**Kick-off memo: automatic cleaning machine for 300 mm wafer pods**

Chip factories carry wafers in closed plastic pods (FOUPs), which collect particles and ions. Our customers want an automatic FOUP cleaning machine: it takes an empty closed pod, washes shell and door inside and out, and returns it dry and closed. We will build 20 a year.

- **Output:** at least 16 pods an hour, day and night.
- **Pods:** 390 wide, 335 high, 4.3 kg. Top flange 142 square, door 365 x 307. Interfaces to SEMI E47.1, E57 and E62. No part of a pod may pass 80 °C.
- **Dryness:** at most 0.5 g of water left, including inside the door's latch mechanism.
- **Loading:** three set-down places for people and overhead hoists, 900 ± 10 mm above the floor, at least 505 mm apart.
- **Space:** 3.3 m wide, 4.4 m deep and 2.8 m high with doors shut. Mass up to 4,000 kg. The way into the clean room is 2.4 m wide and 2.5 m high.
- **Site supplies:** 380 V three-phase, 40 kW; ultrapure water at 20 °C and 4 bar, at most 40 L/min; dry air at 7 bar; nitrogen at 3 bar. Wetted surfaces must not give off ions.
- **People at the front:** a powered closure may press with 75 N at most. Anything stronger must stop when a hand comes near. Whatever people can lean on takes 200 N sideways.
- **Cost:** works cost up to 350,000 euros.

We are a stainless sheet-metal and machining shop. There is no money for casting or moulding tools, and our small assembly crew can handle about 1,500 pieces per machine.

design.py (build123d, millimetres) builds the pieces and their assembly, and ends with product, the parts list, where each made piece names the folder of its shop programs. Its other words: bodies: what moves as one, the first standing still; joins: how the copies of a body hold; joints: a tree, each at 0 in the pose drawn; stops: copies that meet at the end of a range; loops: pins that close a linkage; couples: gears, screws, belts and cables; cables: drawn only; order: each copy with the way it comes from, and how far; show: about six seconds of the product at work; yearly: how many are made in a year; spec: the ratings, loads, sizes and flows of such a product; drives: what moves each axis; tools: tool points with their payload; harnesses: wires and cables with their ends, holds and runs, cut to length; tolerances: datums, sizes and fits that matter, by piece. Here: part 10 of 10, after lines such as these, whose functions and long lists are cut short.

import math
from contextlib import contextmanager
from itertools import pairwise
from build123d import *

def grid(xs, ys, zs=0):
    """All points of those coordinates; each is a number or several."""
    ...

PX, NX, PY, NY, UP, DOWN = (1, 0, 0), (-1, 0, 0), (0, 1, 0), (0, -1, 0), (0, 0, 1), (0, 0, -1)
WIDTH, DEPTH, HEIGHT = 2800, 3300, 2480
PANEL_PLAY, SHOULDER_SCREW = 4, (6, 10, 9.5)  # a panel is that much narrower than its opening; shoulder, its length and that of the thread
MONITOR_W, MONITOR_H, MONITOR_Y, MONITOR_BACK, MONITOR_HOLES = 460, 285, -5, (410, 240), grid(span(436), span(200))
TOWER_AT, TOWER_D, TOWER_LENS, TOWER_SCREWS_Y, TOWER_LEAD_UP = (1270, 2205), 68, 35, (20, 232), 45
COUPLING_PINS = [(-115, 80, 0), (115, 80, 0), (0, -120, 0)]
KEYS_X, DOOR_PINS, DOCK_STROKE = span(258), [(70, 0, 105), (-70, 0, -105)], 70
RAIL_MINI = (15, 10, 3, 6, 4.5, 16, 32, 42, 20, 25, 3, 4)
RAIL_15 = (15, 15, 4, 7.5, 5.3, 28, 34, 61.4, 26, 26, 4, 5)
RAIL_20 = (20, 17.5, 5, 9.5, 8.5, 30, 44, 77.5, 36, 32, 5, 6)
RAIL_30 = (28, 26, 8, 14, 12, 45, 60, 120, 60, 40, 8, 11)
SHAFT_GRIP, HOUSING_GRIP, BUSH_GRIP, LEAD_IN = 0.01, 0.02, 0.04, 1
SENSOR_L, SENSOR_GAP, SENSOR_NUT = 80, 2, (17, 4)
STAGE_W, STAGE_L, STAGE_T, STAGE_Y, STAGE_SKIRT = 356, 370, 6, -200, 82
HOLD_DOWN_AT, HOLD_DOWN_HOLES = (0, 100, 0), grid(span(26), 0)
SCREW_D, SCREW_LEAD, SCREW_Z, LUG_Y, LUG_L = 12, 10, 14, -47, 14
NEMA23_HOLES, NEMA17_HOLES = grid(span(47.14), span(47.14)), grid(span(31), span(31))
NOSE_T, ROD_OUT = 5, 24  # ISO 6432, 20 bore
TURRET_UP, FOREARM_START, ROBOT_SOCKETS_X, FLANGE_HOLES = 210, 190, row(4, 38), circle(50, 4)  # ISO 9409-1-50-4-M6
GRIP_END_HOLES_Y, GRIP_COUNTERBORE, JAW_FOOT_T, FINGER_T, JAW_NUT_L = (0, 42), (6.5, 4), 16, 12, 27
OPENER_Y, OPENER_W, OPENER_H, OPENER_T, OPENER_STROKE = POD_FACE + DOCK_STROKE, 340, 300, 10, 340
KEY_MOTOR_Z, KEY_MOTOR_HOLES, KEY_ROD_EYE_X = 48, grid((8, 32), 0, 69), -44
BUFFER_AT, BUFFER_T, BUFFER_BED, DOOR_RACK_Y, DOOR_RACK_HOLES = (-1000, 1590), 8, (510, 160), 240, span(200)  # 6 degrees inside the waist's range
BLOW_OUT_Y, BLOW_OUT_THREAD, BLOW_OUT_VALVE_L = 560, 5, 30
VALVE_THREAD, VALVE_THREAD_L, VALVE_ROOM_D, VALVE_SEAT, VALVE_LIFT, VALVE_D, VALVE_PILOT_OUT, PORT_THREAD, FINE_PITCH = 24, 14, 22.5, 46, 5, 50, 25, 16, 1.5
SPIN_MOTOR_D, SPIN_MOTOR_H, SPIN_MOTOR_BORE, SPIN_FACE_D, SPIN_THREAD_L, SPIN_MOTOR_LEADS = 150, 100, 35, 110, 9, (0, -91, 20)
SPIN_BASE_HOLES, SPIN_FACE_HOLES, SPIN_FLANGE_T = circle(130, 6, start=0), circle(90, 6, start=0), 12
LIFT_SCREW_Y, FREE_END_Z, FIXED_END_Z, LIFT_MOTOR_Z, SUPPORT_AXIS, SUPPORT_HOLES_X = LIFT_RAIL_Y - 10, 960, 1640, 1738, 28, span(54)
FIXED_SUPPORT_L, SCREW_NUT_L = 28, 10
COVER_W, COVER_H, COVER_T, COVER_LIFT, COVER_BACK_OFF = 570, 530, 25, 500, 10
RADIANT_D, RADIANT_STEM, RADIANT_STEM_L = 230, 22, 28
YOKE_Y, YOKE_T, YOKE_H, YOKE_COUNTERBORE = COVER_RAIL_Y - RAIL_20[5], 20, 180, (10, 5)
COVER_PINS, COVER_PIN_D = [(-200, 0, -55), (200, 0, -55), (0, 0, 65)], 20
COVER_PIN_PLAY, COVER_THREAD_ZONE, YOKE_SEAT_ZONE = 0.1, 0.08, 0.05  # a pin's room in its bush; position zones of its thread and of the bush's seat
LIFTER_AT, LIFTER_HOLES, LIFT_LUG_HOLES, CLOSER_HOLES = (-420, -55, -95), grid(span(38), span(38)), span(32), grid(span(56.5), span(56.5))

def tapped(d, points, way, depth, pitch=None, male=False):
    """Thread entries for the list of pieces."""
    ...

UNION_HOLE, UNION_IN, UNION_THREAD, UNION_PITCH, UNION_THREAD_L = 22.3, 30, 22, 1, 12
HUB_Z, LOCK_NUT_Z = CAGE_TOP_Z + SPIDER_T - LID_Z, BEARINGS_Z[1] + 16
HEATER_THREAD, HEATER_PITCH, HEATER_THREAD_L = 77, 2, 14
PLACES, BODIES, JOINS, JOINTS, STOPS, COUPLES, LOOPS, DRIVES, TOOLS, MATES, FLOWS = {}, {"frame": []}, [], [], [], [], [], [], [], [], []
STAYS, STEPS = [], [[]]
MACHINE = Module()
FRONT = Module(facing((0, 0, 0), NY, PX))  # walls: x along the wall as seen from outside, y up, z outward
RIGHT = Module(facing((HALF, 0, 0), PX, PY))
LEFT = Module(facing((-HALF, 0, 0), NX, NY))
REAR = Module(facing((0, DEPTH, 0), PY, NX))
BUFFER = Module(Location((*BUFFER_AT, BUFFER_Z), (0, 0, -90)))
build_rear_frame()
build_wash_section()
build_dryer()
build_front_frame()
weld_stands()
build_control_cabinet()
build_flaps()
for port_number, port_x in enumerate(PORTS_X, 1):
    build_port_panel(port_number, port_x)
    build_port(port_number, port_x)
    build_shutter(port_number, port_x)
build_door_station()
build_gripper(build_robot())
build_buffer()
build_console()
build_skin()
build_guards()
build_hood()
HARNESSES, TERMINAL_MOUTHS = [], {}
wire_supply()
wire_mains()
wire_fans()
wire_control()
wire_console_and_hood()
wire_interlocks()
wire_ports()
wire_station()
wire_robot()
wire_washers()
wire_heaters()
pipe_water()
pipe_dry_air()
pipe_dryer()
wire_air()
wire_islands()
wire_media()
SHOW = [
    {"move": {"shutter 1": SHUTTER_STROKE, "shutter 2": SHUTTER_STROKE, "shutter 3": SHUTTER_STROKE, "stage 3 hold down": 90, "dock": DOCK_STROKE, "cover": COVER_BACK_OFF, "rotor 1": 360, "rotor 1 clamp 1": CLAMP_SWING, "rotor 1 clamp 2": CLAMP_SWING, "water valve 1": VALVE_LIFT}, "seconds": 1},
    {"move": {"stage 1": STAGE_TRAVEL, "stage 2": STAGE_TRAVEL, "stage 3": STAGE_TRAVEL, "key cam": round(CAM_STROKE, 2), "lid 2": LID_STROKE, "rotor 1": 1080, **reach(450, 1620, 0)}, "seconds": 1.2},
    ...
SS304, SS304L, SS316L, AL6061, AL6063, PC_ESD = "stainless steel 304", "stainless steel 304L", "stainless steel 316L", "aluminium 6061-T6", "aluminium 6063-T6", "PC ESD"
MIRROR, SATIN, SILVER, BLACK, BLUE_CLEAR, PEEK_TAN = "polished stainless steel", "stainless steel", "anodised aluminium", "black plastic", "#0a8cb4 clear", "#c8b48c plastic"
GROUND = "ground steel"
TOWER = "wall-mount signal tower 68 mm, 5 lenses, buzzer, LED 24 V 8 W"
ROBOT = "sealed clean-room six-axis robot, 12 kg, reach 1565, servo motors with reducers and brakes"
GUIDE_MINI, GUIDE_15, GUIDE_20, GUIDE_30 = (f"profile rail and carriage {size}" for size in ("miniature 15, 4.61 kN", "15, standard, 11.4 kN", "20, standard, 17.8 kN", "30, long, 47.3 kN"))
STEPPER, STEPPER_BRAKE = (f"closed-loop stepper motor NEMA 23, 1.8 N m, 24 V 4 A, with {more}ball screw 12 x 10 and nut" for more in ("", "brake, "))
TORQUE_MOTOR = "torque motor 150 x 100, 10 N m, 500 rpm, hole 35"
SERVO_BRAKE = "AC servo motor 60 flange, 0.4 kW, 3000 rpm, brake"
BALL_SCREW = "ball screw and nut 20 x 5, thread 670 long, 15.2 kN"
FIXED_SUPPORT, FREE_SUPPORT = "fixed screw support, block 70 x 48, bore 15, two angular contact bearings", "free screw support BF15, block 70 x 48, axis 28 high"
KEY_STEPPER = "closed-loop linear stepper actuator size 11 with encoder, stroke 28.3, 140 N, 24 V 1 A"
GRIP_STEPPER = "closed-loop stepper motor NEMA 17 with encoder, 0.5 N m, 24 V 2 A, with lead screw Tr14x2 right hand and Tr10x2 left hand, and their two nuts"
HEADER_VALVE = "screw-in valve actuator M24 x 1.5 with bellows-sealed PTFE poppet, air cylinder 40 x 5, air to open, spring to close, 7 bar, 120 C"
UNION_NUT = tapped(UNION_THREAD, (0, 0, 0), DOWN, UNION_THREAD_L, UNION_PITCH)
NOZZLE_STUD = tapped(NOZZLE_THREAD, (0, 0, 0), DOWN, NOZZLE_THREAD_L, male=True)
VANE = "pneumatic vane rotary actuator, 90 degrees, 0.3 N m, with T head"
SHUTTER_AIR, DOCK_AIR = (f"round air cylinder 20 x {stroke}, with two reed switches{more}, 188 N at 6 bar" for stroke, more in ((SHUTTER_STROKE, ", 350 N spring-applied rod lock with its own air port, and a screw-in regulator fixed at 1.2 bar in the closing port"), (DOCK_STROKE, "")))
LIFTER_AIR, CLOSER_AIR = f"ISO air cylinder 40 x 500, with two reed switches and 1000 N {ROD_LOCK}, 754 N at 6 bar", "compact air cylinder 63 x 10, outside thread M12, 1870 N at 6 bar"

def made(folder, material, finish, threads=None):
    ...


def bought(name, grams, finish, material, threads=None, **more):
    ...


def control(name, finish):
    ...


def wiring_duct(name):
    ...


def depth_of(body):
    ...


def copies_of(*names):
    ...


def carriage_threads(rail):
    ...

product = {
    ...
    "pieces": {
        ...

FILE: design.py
        "Latch cam": bought("snap-in swing handle latch 28 x 122 with key cylinder, quarter turn", 18, SATIN, SS304),
        "Keeper": made("keeper", SS304, SATIN),
        "Flap keeper": made("flap_keeper", SS304, SATIN),
        "Mullion keeper": made("mullion_keeper", SS304, SATIN),
        "Door switch": bought("inductive safety door switch M12 x 1, two outputs, 24 V", 45, SATIN, SS304, tapped(12, (0, 0, 18), DOWN, 45, 1, True)),
        "Console panel": made("console_panel", SS304, MIRROR),
        "Console plate": made("console_plate", SS304, MIRROR),
        "Monitor": bought("19.5 inch panel-mount touch monitor, 24 V 25 W", 3000, BLACK, "ABS V0", tapped(4, MONITOR_HOLES, UP, 8)),
        "Monitor screen": bought("19.5 inch panel-mount touch monitor, 24 V 25 W", 380, "#b4e2f4 plastic", "glass"),
        "Stop button": control("mushroom stop button 22 mm, head 38, 1 NC", "red plastic"),
        "Emergency stop": control("emergency stop 22 mm, head 38, twist release, 2 NC", "red plastic"),
        "Stop collar": bought("emergency stop collar 22 mm, 48 across", 8, "yellow plastic", "PA6"),
        "Key switch": control("key selector switch 22 mm, 3 positions (service, run, and reset with spring return), with key", "chrome"),
        "Power lamp": control("pilot lamp 22 mm, LED 24 V 0.5 W", "white plastic"),
        "Keyboard niche": made("keyboard_niche", SS304, MIRROR),
        "Niche trim": made("niche_trim", "acrylic", BLACK),
        "Keyboard tray": made("keyboard_tray", AL6061, "black paint"),
        "Tray pivot": {"bought": "ISO2338 4x16", "finish": SATIN},
        "Keyboard": bought("sealed clean-room keyboard 285 x 140, USB 5 V", 480, "#a9cfdd plastic", "silicone"),
        "Mouse": bought("trackball mouse, USB 5 V", 130, BLACK, "ABS"),
        "Tray catch": bought("push-to-close ball catch 30 x 12, self-adhesive", 12, BLACK, "PA6"),
        "Tall guard rail": made("tall_guard_rail", AL6063, SILVER),
        "Short guard rail": made("short_guard_rail", AL6063, SILVER),
        "Tall guard stile": made("tall_guard_stile", AL6063, SILVER),
        "Short guard stile": made("short_guard_stile", AL6063, SILVER),
        "Guard corner": made("guard_corner", AL6061, SILVER),
        "Tall wall bar": made("tall_wall_bar", AL6061, "black paint"),
        "Short wall bar": made("short_wall_bar", AL6061, "black paint"),
        "Tall guard pane": made("tall_guard_pane", PC_ESD, BLUE_CLEAR),
        "Short guard pane": made("short_guard_pane", PC_ESD, BLUE_CLEAR),
        "Tall pane gasket": bought("self-adhesive glazing strip 14 x 2, 1880 long", 60, "black rubber", "rubber EPDM"),
        "Short pane gasket": bought("self-adhesive glazing strip 14 x 2, 1380 long", 44, "black rubber", "rubber EPDM"),
        "Light curtain": bought("slim light curtain bar, 14 mm resolution, 880 high, type 4, 24 V 4 W", 760, "#d9a010 paint", "aluminium"),
        "Front fascia": made("front_fascia", SS304, MIRROR),
        "Rear fascia": made("rear_fascia", SS304, MIRROR),
        "Right fascia": made("right_fascia", SS304, MIRROR),
        "Left fascia": made("left_fascia", SS304, MIRROR),
        "Chamber fascia": made("chamber_fascia", SS304, MIRROR),
        "Port deck": made("port_deck", SS304, SATIN),
        "Cell deck": made("cell_deck", SS304, SATIN),
        "Chamber deck": made("chamber_deck", SS304, SATIN),
        "Port roof": made("port_roof", SS304, MIRROR),
        "Cell roof": made("cell_roof", SS304, MIRROR),
        "Chamber roof": made("chamber_roof", SS304, MIRROR),
        "Fan filter unit": bought("low fan filter unit 1175 x 575 x 287, U15, 980 m3/h, 230 V 170 W", 29000, "aluminium", "aluminium"),
        "Ioniser": bought("ioniser bar 1200 long with its controller, 15 silicon emitters, 24 V 7 W", 1100, "white plastic", "ABS V0"),
        "Camera": bought("wall-mount mini dome camera, PoE 48 V 4 W", 260, "white plastic", "ABS", tapped(22, (0, 0, 0), DOWN, 12, 1, True)),
        "Camera dome": bought("wall-mount mini dome camera, PoE 48 V 4 W", 20, "dark grey plastic", "PC"),
        "Signal tower": bought(TOWER, 380, "light grey plastic", "ABS", tapped(4, grid(0, TOWER_SCREWS_Y), UP, 10)),
        "White lens": bought(TOWER, 40, "white plastic", "PC"),
        "Blue lens": bought(TOWER, 40, "#1058c8 plastic", "PC"),
        "Green lens": bought(TOWER, 40, "#0aa058 plastic", "PC"),
        "Orange lens": bought(TOWER, 40, "#f08014 plastic", "PC"),
        "Red lens": bought(TOWER, 40, "#c02c38 plastic", "PC"),
        "Supply union": bought("bulkhead union 1/2 inch tube, M22 x 1", 110, SATIN, SS316L, tapped(UNION_THREAD, (0, 0, 0), DOWN, UNION_IN, UNION_PITCH, True)),
        "Track rail": bought(GUIDE_15, 1130, GROUND, "bearing steel"),
        "Dock rail": bought(GUIDE_15, 230, GROUND, "bearing steel"),
        "Cam rail": bought(GUIDE_MINI, 85, GROUND, "bearing steel"),
        "Short rail": bought(GUIDE_15, 640, GROUND, "bearing steel"),
        "Cover rail": bought(GUIDE_20, 1330, GROUND, "bearing steel"),
        "Lift rail": bought(GUIDE_30, 3080, GROUND, "bearing steel"),
        "Mini carriage": bought(GUIDE_MINI, 59, GROUND, "bearing steel", carriage_threads(RAIL_MINI)),
        "Carriage 15": bought(GUIDE_15, 180, GROUND, "bearing steel", carriage_threads(RAIL_15)),
        "Carriage 20": bought(GUIDE_20, 300, GROUND, "bearing steel", carriage_threads(RAIL_20)),
        "Carriage 30": bought(GUIDE_30, 1160, GROUND, "bearing steel", carriage_threads(RAIL_30)),
        "End stop": bought("stop buffer 12 x 38, polyurethane sleeve, stud M6", 24, BLACK, SS304, tapped(6, (0, 0, 0), DOWN, 8, male=True)),
        "Lid stop": bought("stop buffer 30 x 20, polyurethane 90 Shore A on a steel plate, stud M8, 10 kN", 36, BLACK, "rubber PU", tapped(8, (0, 0, 0), DOWN, 20, male=True)),
        "Proximity sensor": bought("inductive proximity sensor M12 x 1, 80 long, range 4, 24 V", 45, SATIN, SS304, tapped(12, (0, 0, -3), DOWN, SENSOR_L - 8, 1, True)),
        "Stage motor": bought(STEPPER, 1100, "black paint", "steel"),
        "Opener motor": bought(STEPPER_BRAKE, 1600, "black paint", "steel"),
        "Stage screw": bought(STEPPER, 770, GROUND, "bearing steel"),
        "Opener screw": bought(STEPPER_BRAKE, 500, GROUND, "bearing steel"),
        "Stage nut": bought(STEPPER, 95, GROUND, "bearing steel", tapped(20, (0, 0, 0), UP, 10, 1, True)),
        "Opener nut": bought(STEPPER_BRAKE, 95, GROUND, "bearing steel", tapped(20, (0, 0, 0), UP, 10, 1, True)),
        "Lift motor": bought(SERVO_BRAKE, 1357, "black paint", "aluminium and steel"),
        "Rotor motor": bought(TORQUE_MOTOR, 4200, "black paint", "aluminium and steel", tapped(6, SPIN_BASE_HOLES, UP, SPIN_THREAD_L)),
        "Lift motor shaft": bought(SERVO_BRAKE, 203, GROUND, "steel C45"),
        "Rotor motor shaft": bought(TORQUE_MOTOR, 2800, "nickel", "steel", tapped(6, [(x, y, SPIN_MOTOR_H) for x, y, _ in SPIN_FACE_HOLES], DOWN, SPIN_THREAD_L)),
        "Lift coupling": bought("bellows coupling 10 N m, 40 x 44, clamp hubs, bores 12 and 14", 130, "aluminium", "aluminium"),
        "Rotor coupling": bought("bellows coupling 18 N m, 40 x 44, clamp hubs, bores 16", 130, "aluminium", "aluminium"),
        "Nut lug": made("nut_lug", AL6061, SILVER, tapped(20, (0, LUG_L / 2, SCREW_Z), NY, LUG_L, 1)),
        "Stepper mount": made("stepper_mount", AL6061, SILVER),
        "Screw end block": made("screw_end_block", AL6061, SILVER),
        "Shutter cylinder": bought(SHUTTER_AIR, 480, SATIN, SS304, tapped(22, (0, 0, 0), UP, 20, 1.5, True)),
        "Dock cylinder": bought(DOCK_AIR, 150, SATIN, SS304, tapped(22, (0, 0, 0), UP, 20, 1.5, True)),
        "Shutter rod": bought(SHUTTER_AIR, 230, "chrome", SS304, tapped(8, (0, 0, ROD_OUT), UP, 20, male=True)),
        "Dock rod": bought(DOCK_AIR, 70, "chrome", SS304, tapped(8, (0, 0, ROD_OUT), UP, 20, male=True)),
        "Key bush": bought("polymer plain bush 10 x 12 x 8", 1, "grey plastic", "PA6"),
        "Gripper bush": bought("polymer plain bush 8 x 10 x 12", 1, "grey plastic", "PA6"),
        "Cover bush": bought("polymer plain bush 20 x 23 x 20", 3, "grey plastic", "PA6"),
        "Spindle seal": bought("shaft seal 40 x 55 x 7, PTFE lip", 15, "black rubber", "rubber FKM"),
        "Bearing inner ring": {"bought": "BEARING 6206"},
        "Bearing outer ring": {"bought": "BEARING 6206"},
        "End bearing inner ring": {"bought": "BEARING 698"},
        "End bearing outer ring": {"bought": "BEARING 698"},
        "Drain seal": bought("push-in pipe sleeve for 76 pipe in an 84 hole", 52, "black rubber", "rubber EPDM"),
        "Downpipe valve": bought("push-in duckbill check valve for a 72 bore", 45, "white rubber", "silicone"),
        "Track plate": made("track_plate", AL6061, SILVER),
        "Shelf band": made("shelf_band", SS304, MIRROR),
        "Shelf top": made("shelf_top", SS304, MIRROR),
        "Shelf spacer": made("shelf_spacer", SS304, SATIN),
        "Saddle": made("saddle", SS304, SATIN),
        "Stage riser": made("stage_riser", SS304, SATIN),
        "Stage plate": made("stage_plate", SS304, MIRROR, tapped(6, COUPLING_PINS, DOWN, STAGE_T)),
        "Stage band": made("stage_band", SS304, MIRROR),
        "Coupling pin": made("coupling_pin", SS304, MIRROR, tapped(6, (0, 0, 0), DOWN, 8, male=True)),
        "Pod sensor": bought("plunger placement sensor M12 x 1, 24 V", 25, SATIN, SS304, tapped(12, (0, 0, 0), DOWN, 30, 1, True)),
        "Tag reader": bought("RFID read head M18 x 1, 134 kHz, 24 V", 50, BLACK, "PBT-GF30", tapped(18, (0, 0, 0), DOWN, 40, 1, True)),
        "Hold down actuator": bought(VANE, 110, "aluminium", "aluminium", tapped(4, HOLD_DOWN_HOLES, DOWN, 10)),
        "Hold down": bought(VANE, 14, SATIN, SS304),
        "Shutter frame": made("shutter_frame", AL6061, "black paint"),
        "Shutter pane": made("shutter_pane", PC_ESD, "#04508c clear"),
        "Shutter lug": made("shutter_lug", AL6061, "black paint"),
        "Shutter guide": made("shutter_guide", "UHMW-PE", BLACK),
        "Shutter edge": bought("hollow edge profile 13 for 6 mm plate, 600 long", 60, "black rubber", "silicone"),
        "Cylinder bracket": made("cylinder_bracket", SS304, SATIN),
        "Station bed": made("station_bed", SS304, SATIN),
        "Station stand": made("station_stand", SS304, SATIN),
        "Station table": made("station_table", SS304, SATIN),
        "Dock block": made("dock_block", SS304, SATIN),
        "Dock lug": made("dock_lug", AL6061, SILVER),
        "Opener mast": made("opener_mast", SS304, SATIN),
        "Opener carrier": made("opener_carrier", AL6061, SILVER),
        "Opener post": made("opener_post", AL6061, SILVER),
        "Opener plate": made("opener_plate", AL6061, SILVER, tapped(6, DOOR_PINS, PY, OPENER_T)),
        "Door pin": made("door_pin", SS304, MIRROR, tapped(6, (0, 0, 0), DOWN, 9, male=True)),
        "Latch key": made("latch_key", "stainless steel 17-4PH", SATIN),
        "Key crank": made("key_crank", "phosphor bronze", "bronze"),
        "Cam plate": made("cam_plate", SS304, SATIN),
        "Key motor": bought(KEY_STEPPER, 170, "black paint", "steel"),
        "Key rod": bought(KEY_STEPPER, 18, SATIN, SS304, tapped(3, (KEY_ROD_EYE_X, 16, 0), NY, 8)),
        "Buffer bed": made("buffer_bed", SS304, SATIN),
        "Buffer table": made("buffer_table", SS304, SATIN, tapped(6, COUPLING_PINS, DOWN, BUFFER_T)),
        "Door rack": made("door_rack", "acetal (POM)", "white plastic"),
        "Pedestal tube": made("pedestal_tube", SS304, SATIN),
        "Pedestal top": made("pedestal_top", SS304, SATIN),
        "Robot base": bought(ROBOT, 42000, "white paint", "cast iron"),
        "Robot turret": bought(ROBOT, 48000, "white paint", "cast iron"),
        "Robot upper arm": bought(ROBOT, 26000, "white paint", "aluminium"),
        "Robot elbow": bought(ROBOT, 24000, "white paint", "aluminium"),
        "Robot forearm": bought(ROBOT, 12000, "white paint", "aluminium"),
        "Robot wrist": bought(ROBOT, 3000, "white paint", "aluminium"),
        "Robot flange": bought(ROBOT, 400, GROUND, "steel", tapped(6, FLANGE_HOLES, DOWN, 12)),
        "Gripper plate": made("gripper_plate", AL6061, SILVER),
        "Gripper motor block": made("gripper_motor_block", AL6061, SILVER),
        "Gripper bearing block": made("gripper_bearing_block", AL6061, SILVER),
        "Right jaw": made("right_jaw", AL6061, SILVER),
        "Left jaw": made("left_jaw", AL6061, SILVER),
        "Jaw pad": made("jaw_pad", "PEEK", PEEK_TAN),
        "Gripper motor": bought(GRIP_STEPPER, 450, "black paint", "steel", tapped(3, NEMA17_HOLES, DOWN, 5)),
        "Gripper screw": bought(GRIP_STEPPER, 390, GROUND, SS304),
        "Jaw nut": bought(GRIP_STEPPER, 10, "grey plastic", "acetal (POM)", tapped(22, (0, 0, 0), DOWN, JAW_NUT_L, 1, True)),
        "Left hand jaw nut": bought(GRIP_STEPPER, 14, "grey plastic", "acetal (POM)", tapped(22, (0, 0, 0), DOWN, JAW_NUT_L, 1, True)),
        "Pod body": bought("300 mm wafer pod, shell", 3000, "#c87828 plastic", "PC", prop=True),
        "Pod door": bought("300 mm wafer pod, door", 1300, "light grey plastic", "PC", prop=True),
        "Tub shell": made("tub_shell", SS316L, MIRROR),
        "Tub floor": made("tub_floor", SS316L, MIRROR),
        "Tub rim": made("tub_rim", SS316L, MIRROR),
        "Lid seal": bought("ring of closed-cell FKM sponge cord with skin, 706 x 10", 108, "black rubber", "foam FKM"),
        "Tub stand": made("tub_stand", SS316L, SATIN),
        "Downpipe": made("downpipe", SS316L, MIRROR),
        "Inner spray pipe": made("inner_spray_pipe", SS316L, MIRROR),
        "Outer spray pipe": made("outer_spray_pipe", SS316L, MIRROR),
        "Spray header": made("spray_header", SS316L, MIRROR),
        "Header valve": bought(HEADER_VALVE, 330, "white plastic", "PVDF", tapped(VALVE_THREAD, (0, 0, 0), DOWN, VALVE_THREAD_L - 2, FINE_PITCH, True)),
        "Water nozzle": bought("flat fan nozzle 110 degrees, M6 taper, orifice 0.7, 0.5 L/min of water at 4 bar", 3, SATIN, SS316L, NOZZLE_STUD),
        "Air nozzle": bought("flat fan nozzle 110 degrees, M6 taper, orifice 1.6, 115 L/min of air at 6 bar", 3, SATIN, SS316L, NOZZLE_STUD),
        "Blow-out valve": bought("screw-in check valve M5 for 6 mm tube, opens at 0.1 bar, 10 bar, 120 C", 15, SATIN, SS316L, tapped(BLOW_OUT_THREAD, (0, 0, 0), DOWN, 5, male=True)),
        "Valve poppet": bought(HEADER_VALVE, 15, "white plastic", "PTFE"),
        "Lamp socket": made("lamp_socket", SS316L, MIRROR),
        "Infrared lamp": bought("infrared lamp 230 V 500 W in a sealed quartz sleeve, M30 x 1.5", 320, "#e8a070 clear", "quartz glass", tapped(30, (0, 0, 60), UP, 20, 1.5, True)),
        "Tub probe": bought("weld-in thermowell 9 x 300 with Pt100 insert and separate 90 C limit switch, 24 V", 220, SATIN, SS316L),
        "Lid": made("lid", SS316L, MIRROR),
        "Spindle housing": made("spindle_housing", SS316L, SATIN),
        "Spindle": made("spindle", SS316L, SATIN, tapped(30, (0, 0, LOCK_NUT_Z), UP, 14, 1.5, True)),
        "Bearing spacer": made("bearing_spacer", SS304, SATIN),
        "Spindle key": bought("parallel key DIN6885 A 5 x 5 x 16, steel C45", 3, GROUND, "steel C45"),
        "Lock nut": bought("precision lock nut M30 x 1.5, 45 x 12", 80, "blackened steel", "steel C45", tapped(30, (0, 0, 0), UP, 12, 1.5)),
        "Lantern": made("lantern", AL6061, SILVER),
        "Drive quill": made("drive_quill", SS304, SATIN),
        "Rotor floor": made("rotor_floor", SS316L, MIRROR),
        "Rotor shelf": made("rotor_shelf", SS316L, MIRROR),
        "Pod clamp": made("pod_clamp", "PVDF", "white plastic"),
        "Clamp pin": {"bought": "ISO2338 5x50", "finish": SATIN},
        "Rotor spider": made("rotor_spider", SS316L, MIRROR),
        "Rotor post": made("rotor_post", SS316L, MIRROR),
        "Nest": made("nest", "PEEK", PEEK_TAN),
        "Column foot": made("column_foot", SS304, SATIN),
        "Lift column": made("lift_column", SS304, SATIN),
        "Lift rail pad": made("lift_rail_pad", SS304, SATIN),
        "Stop bracket": made("stop_bracket", SS304, SATIN),
        "Column tie": made("column_tie", SS304, SATIN),
        "Lift motor plate": made("lift_motor_plate", SS304, SATIN),
        "Fixed support": bought(FIXED_SUPPORT, 508, "blackened steel", "steel C45"),
        "Free support": bought(FREE_SUPPORT, 336, "blackened steel", "steel C45"),
        "Fixed support ring": bought(FIXED_SUPPORT, 55, GROUND, "bearing steel"),
        "Free support ring": bought(FREE_SUPPORT, 31, GROUND, "bearing steel"),
        "Lift screw": bought(BALL_SCREW, 1650, GROUND, "bearing steel", tapped(15, (0, 0, FIXED_END_Z - FREE_END_Z + 40), DOWN, 40 - FIXED_SUPPORT_L + LEAD_IN, 1, True)),
        "Screw lock nut": bought("square bearing lock nut M15 x 1 with locking insert", 23, "blackened steel", "steel C45", tapped(15, (0, 0, 0), UP, SCREW_NUT_L, 1)),
        "Lift nut": bought(BALL_SCREW, 338, GROUND, "bearing steel"),
        "Nut block": made("nut_block", AL6061, SILVER),
        "Lift slide": made("lift_slide", SS304, SATIN),
        "Lid arm": made("lid_arm", SS304, SATIN),
        "Levelling element": bought("levelling element with spherical washer for M8, 21 to 25 high, tilts 4 degrees, 30 kN", 120, SATIN, SS304),
        "Separator": made("separator", SS316L, SATIN),
        "Separator end": made("separator_end", SS316L, SATIN),
        "Separator baffle": made("separator_baffle", SS316L, SATIN),
        "Exhaust pipe": made("exhaust_pipe", SS316L, SATIN),
        "Drain pipe": made("drain_pipe", SS316L, SATIN),
        "Drain trap": bought("bottle trap with push-fit socket 60, outlet 50, water seal 60", 380, "grey plastic", "PP"),
        "Overflow pipe": made("overflow_pipe", SS316L, SATIN),
        "Resistivity probe": bought("resistivity probe M20 x 1.5, to 18 megohm cm, 4 to 20 mA, 24 V", 190, SATIN, SS316L, tapped(20, (0, 0, 0), DOWN, 12, FINE_PITCH, True)),
        "Gantry foot": made("gantry_foot", SS304, SATIN),
        "Gantry post": made("gantry_post", SS304, SATIN),
        "Cover rail pad": made("cover_rail_pad", SS304, SATIN),
        "Chamber mouth": made("chamber_mouth", SS304L, MIRROR),
        "Chamber level plate": made("chamber_level_plate", SS304L, MIRROR),
        "Chamber side plate": made("chamber_side_plate", SS304L, MIRROR),
        "Chamber back plate": made("chamber_back_plate", SS304L, MIRROR),
        "Pump stub": made("pump_stub", SS304L, MIRROR),
        "Gas stub": made("gas_stub", SS316L, MIRROR),
        "Vent valve": bought("metal diaphragm valve with 1/4 inch weld ends, air to open, spring to close", 270, SATIN, SS316L),
        "Centring ring KF40": bought("centering ring KF40, stainless with FKM O-ring", 11, SATIN, SS304),
        "Clamp half KF40": bought("KF clamp KF32/40, two halves with captive screws", 55, "aluminium", "aluminium"),
        "Vacuum valve": bought("vacuum angle valve KF40, air to open", 631, SATIN, SS304),
        "Foreline": bought("flexible stainless vacuum hose KF40, 412 long", 480, SATIN, SS304),
        "Vacuum gauge": bought("vacuum gauge KF40, Pirani, 24 V", 230, "blue plastic", SS304),
        "Vacuum pump": bought("dry scroll pump 35 m3/h, KF40, 520 W", 47600, "light grey paint", "aluminium and steel"),
        "Cover seal": bought("O-ring 633 x 7, FKM", 145, "black rubber", "rubber FKM"),
        "Heater mat": bought("self-adhesive silicone heater mat 230 V 400 W with thermostat and thermal fuse", 380, "#c0502c plastic", "silicone"),
        "Radiant heater": bought("sheathed radiant heating plate for vacuum, 230 across, black face, feedthrough stem M22 x 1.5 with O-ring, 230 V 250 W with thermostat and thermal fuse", 1300, "blackened steel", SS316L,
                                 tapped(RADIANT_STEM, (0, 0, 0), DOWN, RADIANT_STEM_L, FINE_PITCH, True)),
        "Rack floor": made("rack_floor", SS304L, MIRROR),
        "Rack shelf": made("rack_shelf", SS304L, MIRROR),
        "Rack side": made("rack_side", SS304L, MIRROR),
        "Vacuum cover": made("vacuum_cover", AL6061, "aluminium", tapped(12, [(x, -COVER_T, z) for x, _, z in COVER_PINS], PY, 16)),
        "Cover pin": made("cover_pin", SS304, GROUND, tapped(12, (0, 0, 0), DOWN, 15, male=True)),
        "Cover yoke": made("cover_yoke", AL6061, SILVER),
        "Closing cylinder": bought(CLOSER_AIR, 620, "aluminium", "aluminium", tapped(8, CLOSER_HOLES, UP, 18)),
        "Closing rod": bought(CLOSER_AIR, 160, "chrome", "steel", tapped(12, (0, 0, -YOKE_Y - COVER_T), UP, 15, male=True)),
        "Lifting cylinder": bought(LIFTER_AIR, 2450, "aluminium", "aluminium", tapped(6, LIFTER_HOLES, DOWN, 16)),
        "Lifting rod": bought(LIFTER_AIR, 1000, "chrome", "steel", tapped(12, (0, 0, 30), UP, 24, 1.25, True)),
        "Lifter bracket": made("lifter_bracket", SS304, SATIN),
        "Lifter lug": made("lifter_lug", AL6061, SILVER),
        "Tank bottom": made("tank_bottom", SS316L, MIRROR),
        "Tank shell": made("tank_shell", SS316L, MIRROR),
        "Tank lid": made("tank_lid", SS316L, MIRROR),
        "Dip pipe": made("dip_pipe", SS316L, MIRROR),
        "Fill pipe": made("fill_pipe", SS316L, MIRROR),
        "Drain coupling": bought("valved quick coupling with 1/2 inch weld end, shut until a hose is plugged in", 70, SATIN, SS316L),
        "Tank heater": bought("screw-plug immersion heater M77 x 2, 380 V 18 kW, cold ends 255, with thermostat and cut-out", 6100, SATIN, SS316L, tapped(HEATER_THREAD, (0, 0, 0), DOWN, HEATER_THREAD_L, HEATER_PITCH, True)),
        "Level switch": bought("two-point level probe M20 x 1.5 with Pt100, 24 V", 380, SATIN, SS316L, tapped(20, (0, 0, 0), DOWN, 14, 1.5, True)),
        "Tank breather": bought("hydrophobic vent filter capsule M20 x 1.5, 0.1 micron", 60, "white plastic", "PP", tapped(20, (0, 0, 0), DOWN, 14, FINE_PITCH, True)),
        "Media plate": made("media_plate", SS304, SATIN),
        "Water pump": bought("air-driven PTFE diaphragm pump, 30 L/min at 4 bar", 6500, "white plastic", "PTFE"),
        "Water filter": bought("PFA filter housing with 10 inch cartridge, 0.05 micron", 2200, "white plastic", "PFA"),
        "Inlet valve": bought("PFA diaphragm valve 1/2 inch with flow adjuster, air to open, spring to close", 260, "white plastic", "PFA", UNION_NUT),
        "Leak sensor": bought("optical leak sensor in a self-adhesive PVC holder, 24 V", 20, "grey plastic", "PVC"),
        "Air heater": bought("in-line gas heater with flow switch and filter, 380 V 3 kW, thermostat and cut-out", 3400, SATIN, SS316L),
        "Air service unit": bought("air filter-regulator G1/2 with gauge, dump valve and branch block, 3000 L/min, 24 V", 1500, "light grey plastic", "aluminium"),
        "Nitrogen regulator": bought("nitrogen regulator 0 to 3 bar with gauge, 0.003 micron filter and two purge restrictors of 5 L/min", 650, SATIN, SS316L, UNION_NUT),
        "Valve island": bought("solenoid valve island, 12 stations that vent when off, separate valve supply, bus node with 16 sensor ports, 24 V 20 W", 2600, "grey plastic", "aluminium"),
        "Backplate": made("backplate", "galvanised steel DX51D", "zinc steel"),
        "Backplate bearer": made("backplate_bearer", SS304, SATIN),
        "Mounting rail": bought("top-hat rail 35 x 7.5, 560 long", 190, "zinc steel", "steel"),
        "Circuit breaker": bought("circuit breaker 3-pole 400 V: C32 (1), C13 (2), C10 (3 and 4); three single poles C6 (5)", 340, "light grey plastic", "PA6-GF30 V0"),
        "Residual current breaker": bought("residual current circuit breaker with overload trip, 3-pole and neutral, C8, 30 mA, 400 V", 450, "light grey plastic", "PA6-GF30 V0"),
        "Contactor": bought("contactor 3-pole 65 A with two-tier box terminals, coil 24 V DC", 1000, "dark grey plastic", "PA6-GF30 V0"),
        "Power supply": bought("rail power supply 24 V 30 A 720 W", 1700, "aluminium", "aluminium"),
        "Controller": bought("programmable controller with motion bus, snap-on, 24 V 12 W", 420, "dark grey plastic", "PC-ABS V0"),
        "Input output module": bought("PLC module, 32 in, 32 out, 24 V", 350, "dark grey plastic", "PC-ABS V0"),
        "Safety relay": bought("safety controller, 40 inputs, 20 outputs, Ethernet, snap-on, 24 V", 520, "yellow plastic", "PC-ABS V0"),
        "Terminal row": bought("row of rail terminals, 8 for 16 mm2 and 44 for 6 mm2 or less, with bridges, earth terminals, end stops and a snap-on cover over the supply's clamps", 925, "grey plastic", "PA6 V0"),
        "Main breaker": bought("main circuit breaker 4-pole C63 400 V, isolating, lockable", 460, "dark grey plastic", "PA6-GF30 V0"),
        "Servo drive": bought("servo drive 0.75 kW, 230 V, 5.5 A, safe torque off, brake chopper, dynamic brake", 1600, BLACK, "PC-ABS V0"),
        "Braking resistor": bought("braking resistor in a finned case, four sections of 50 ohm 100 W with thermal fuse", 1400, "aluminium", "aluminium"),
        "Stepper drive": bought("six-axis closed-loop stepper drive, snap-on, 24 V, 4 A an axis, 60 terminals, safe torque off in two groups", 1900, BLACK, "PC-ABS V0"),
        "Heater relay": bought("solid-state heater switch on a heat sink, 12 channels with neutral and earth terminals, 380 V 30 kW", 3800, "aluminium", "aluminium"),
        "Computer": bought("fanless industrial computer, snap-on, 24 V 60 W", 1700, "dark grey paint", "aluminium"),
        "Robot controller": bought("robot controller, 380 V 2.5 kVA", 38000, "light grey paint", "steel"),
        "Circuit protector": bought("electronic circuit breaker 24 V, 12 channels of 2 to 10 A, with return terminals, snap-on", 380, "light grey plastic", "PC-ABS V0"),
        "Network switch": bought("Ethernet switch, 8 ports with PoE, snap-on, 24 V 20 W", 550, "dark grey paint", "aluminium"),
        "Comb busbar": bought("insulated plug-in comb busbar, 3-phase 80 A, 15 pins, with feed terminals", 250, "light grey plastic", "PC-ABS V0"),
        "Board carrier": bought("snap-on rail carrier for boards 72 wide, with end caps", 190, "green plastic", "PA6 V0"),
        "Interlock board": made("interlock_board", "FR4", "green plastic"),
        "Mains gland": bought("brass cable gland M40 x 1.5 for cables of 19 to 28", 150, "nickel", "brass", tapped(40, (0, 0, 0), DOWN, 9, 1.5, True)),
        "Gland nut": bought("gland lock nut M40 x 1.5", 25, "nickel", "brass", tapped(40, (0, 0, 0), UP, 5, 1.5)),
        "Earth stud": bought("weld-on earthing stud M8 with nut", 25, SATIN, SS304),
        "Grommet": bought("rubber grommet for a 50 mm hole, 50 x 42, 1.5 mm panel", 9, "black rubber", "rubber EPDM"),
        "Tie mount": bought("self-adhesive cable tie mount 19 x 19", 1, "white plastic", "PA6"),
        "Stage chain": bought("energy chain 10 x 16, radius 28, 24 links, with fixed-end bracket", 75, BLACK, "PA6-GF30"),
        "Stage chain bracket": bought("stainless weld-on moving-end bracket for a cable carrier 10 x 16", 10, SATIN, SS304),
        "Lid chain": bought("energy chain 17 x 25, radius 63, 21 links, with fixed-end bracket", 270, BLACK, "PA6-GF30"),
        "Lid chain bracket": bought("stainless weld-on moving-end bracket for a cable carrier 17 x 25", 55, SATIN, SS304),
        "Cross duct": wiring_duct("Cross duct"),
        "Upright duct": wiring_duct("Upright duct"),
        "Console duct": wiring_duct("Console duct"),
        "Middle tray": made("middle_tray", SS304, SATIN),
        "Long tray": made("long_tray", SS304, SATIN),
        "Side tray": made("side_tray", SS304, SATIN),
        "Short tray": made("short_tray", SS304, SATIN),
        "Long wide tray": made("long_wide_tray", SS304, SATIN),
        "Short wide tray": made("short_wide_tray", SS304, SATIN),
        "Cable channel": made("cable_channel", SS304, SATIN),
        "Button screw M4x6": {"bought": "ISO7380 M4x6", "finish": SATIN},
        "Button screw M4x8": {"bought": "ISO7380 M4x8", "finish": SATIN},
        "Button screw M5x8": {"bought": "ISO7380 M5x8", "finish": SATIN},
        "Button screw M5x16": {"bought": "ISO7380 M5x16", "finish": SATIN},
        "Cap screw M3x8": {"bought": "ISO4762 M3x8", "finish": SATIN},
        "Cap screw M3x12": {"bought": "ISO4762 M3x12", "finish": SATIN},
        "Cap screw M4x14": {"bought": "ISO4762 M4x14", "finish": SATIN},
        "Cap screw M4x20": {"bought": "ISO4762 M4x20", "finish": SATIN},
        "Cap screw M5x20": {"bought": "ISO4762 M5x20", "finish": SATIN},
        "Cap screw M6x20": {"bought": "ISO4762 M6x20", "finish": SATIN},
        "Cap screw M6x50": {"bought": "ISO4762 M6x50", "finish": SATIN},
        "Cap screw M8x12": {"bought": "ISO4762 M8x12", "finish": SATIN},
        "Cap screw M8x25": {"bought": "ISO4762 M8x25", "finish": SATIN},
        "Cap screw M8x35": {"bought": "ISO4762 M8x35", "finish": SATIN},
        "Cap screw M10x25": {"bought": "ISO4762 M10x25", "finish": SATIN},
        "Cap screw M12x40": {"bought": "ISO4762 M12x40", "finish": SATIN},
        "Countersunk screw M4x12": {"bought": "ISO10642 M4x12", "finish": SATIN},
        "Countersunk screw M5x70": {"bought": "ISO10642 M5x70", "finish": SATIN},
        "Countersunk screw M6x20": {"bought": "ISO10642 M6x20", "finish": SATIN},

        "Shoulder screw": bought("shoulder screw ISO 7379, 6 x 10, M5", 6, SATIN, SS304, tapped(5, (0, 0, 0), DOWN, SHOULDER_SCREW[2], male=True)),
    },
    "bodies": BODIES,
    "joins": JOINS,
    "joints": sorted(JOINTS, key=lambda joint: depth_of(joint["on"])),
    "stops": STOPS,
    "couples": COUPLES,
    "loops": LOOPS,
    "drives": DRIVES,
    "tools": TOOLS,
    "tolerances": {  # the cover's three pins enter the yoke's three bushes at once
        "Vacuum cover": {"general": "ISO 2768-mK", "datums": [(0, 0, 0), *[(x, -COVER_T / 2, z) for x, _, z in COVER_PINS[:2]]],
                         "features": [{"at": (x, -COVER_T / 2, z), "position": COVER_THREAD_ZONE} for x, _, z in COVER_PINS]},
        "Cover yoke": {"general": "ISO 2768-mK", "datums": [(0, 0, 0), *[(x, -YOKE_T / 2, z) for x, _, z in COVER_PINS[:2]]],
                       "features": [{"at": (x, -YOKE_T / 2, z), "size": "H7", "position": YOKE_SEAT_ZONE} for x, _, z in COVER_PINS]},
    },
    # Electrics
    #   380 V three-phase, 55 A: facility > terminals > main breaker > two contactors in series, dropped by the safety relay > circuit breakers 1 to 6
    #   through the heater relay: 1 (C32, 10 mm2): tank heater 18 kW. 2 (C13, 1.5 mm2): two air heaters 3 kW
    #     6 (C8 and 30 mA, 0.75 mm2): four lamps 500 W, two mats 400 W, two radiant heaters 250 W, vacuum pump 520 W
    #   3: robot controller, with two power cables and a signal cable to the robot's base. 5 (C6), poles 1 and 2: six fan filter units 170 W, on earthed decks
    #   4: servo drives of two lift motors with brakes, 230 V 2.8 A, and two torque motors, 4.5 A; each brakes into a section of the resistor, and a rotor drive that trips or loses power shorts its motor
    #   5, pole 3, the only branch ahead of the contactors: power supply
    #   24 V 30 A through the circuit protector: the servo drives' logic and brakes, stepper drive (three stage motors, opener, key and gripper motors, all with encoders), computer, monitor, controller, bus nodes, vent fan, ioniser
    #   safety relay: reads two emergency stops, the light curtain, 13 door switches through the interlock board, the tubs' limit switches and the key switch; reports on the network
    #     light curtain: cuts only the stage motors' torque and the front island's solenoids, so that the shutters' rod locks bite; washing goes on
    #     cell or rear door, flap: guard stop of the robot; torque off for steppers and lids, and for the rotors after their 3 s ramp; cuts both islands' solenoids and the dump valve. With the key the robot can be taught
    #     emergency stop, cabinet door or limit switch: the same, then the contactors, which also stop heaters, pump and fans; the key resets it. A leak shuts the water and switches off heaters and pump
    #   controller: three port boards on one bus; on another two valve islands
    #   front island: shutters, hold-downs and dock; reads their reed switches, the pod sensors, tag readers and the stages' home sensors (the opener's goes to its drive)
    #   rear island: water pump, inlet, header, vacuum and vent valves, dryer cover; reads the lids' sensors, the tubs' Pt100, level probe, leak sensors, resistivity probe and vacuum gauge
    # Media
    #   pure water 4 bar: union > inlet valve > tank, 42 L at 60 C > pump > filter > header valves > spray pipes, 10 fan nozzles and 5 L/min a washer, which takes 14 kW > tub > duckbill > separator > trap > drain
    #     the tank overflows through a water seal into the separator, and is emptied, like the drip pan, through a coupling at its floor
    #   dry air 7 bar: union > service unit, 6 bar > both islands, and two heaters > header valves > spray pipes, and through a check valve the water pipes, 1400 L/min at 70 C > tub > separator > baffles > exhaust
    #   nitrogen 3 bar: union > regulator > both spindles' labyrinths, and vent valve > vacuum chamber > angle valve > foreline > pump > exhaust union
    "harnesses": HARNESSES,
    "cables": STAYS,
    "order": STEPS[0],
    "show": SHOW,
    "spec": {
        "size": [2915, 3975, HEIGHT],
        "grams": 3300000,
        "volts": 380, "watts": 36000, "wafer": 300, "rpm": 500, "mbar": 1, "bar": 4, "range_c": [20, 70],
        "mates": MATES,
        "flows": FLOWS,
        "hot": {"Tank heater-1": 90, **dict.fromkeys(copies_of("Heater mat"), 80), "Radiant heater-1": 300, "Radiant heater-2": 180},  # the sheath under water; the others on their thermostats
        "vacuum": copies_of("Chamber mouth", "Chamber side plate", "Chamber level plate", "Chamber back plate", "Pump stub", "Gas stub", "Rack floor", "Rack side", "Rack shelf", "Vacuum cover"),
        "wetted": copies_of("Tub shell", "Tub floor", "Tub rim", "Lid", "Downpipe", "Spray header", "Inner spray pipe", "Outer spray pipe", "Rotor floor", "Rotor shelf", "Rotor spider", "Rotor post", "Separator", "Drain pipe", "Tank bottom", "Tank shell", "Dip pipe", "Separator baffle"),
        "meets": ["DI water"],
    },
}
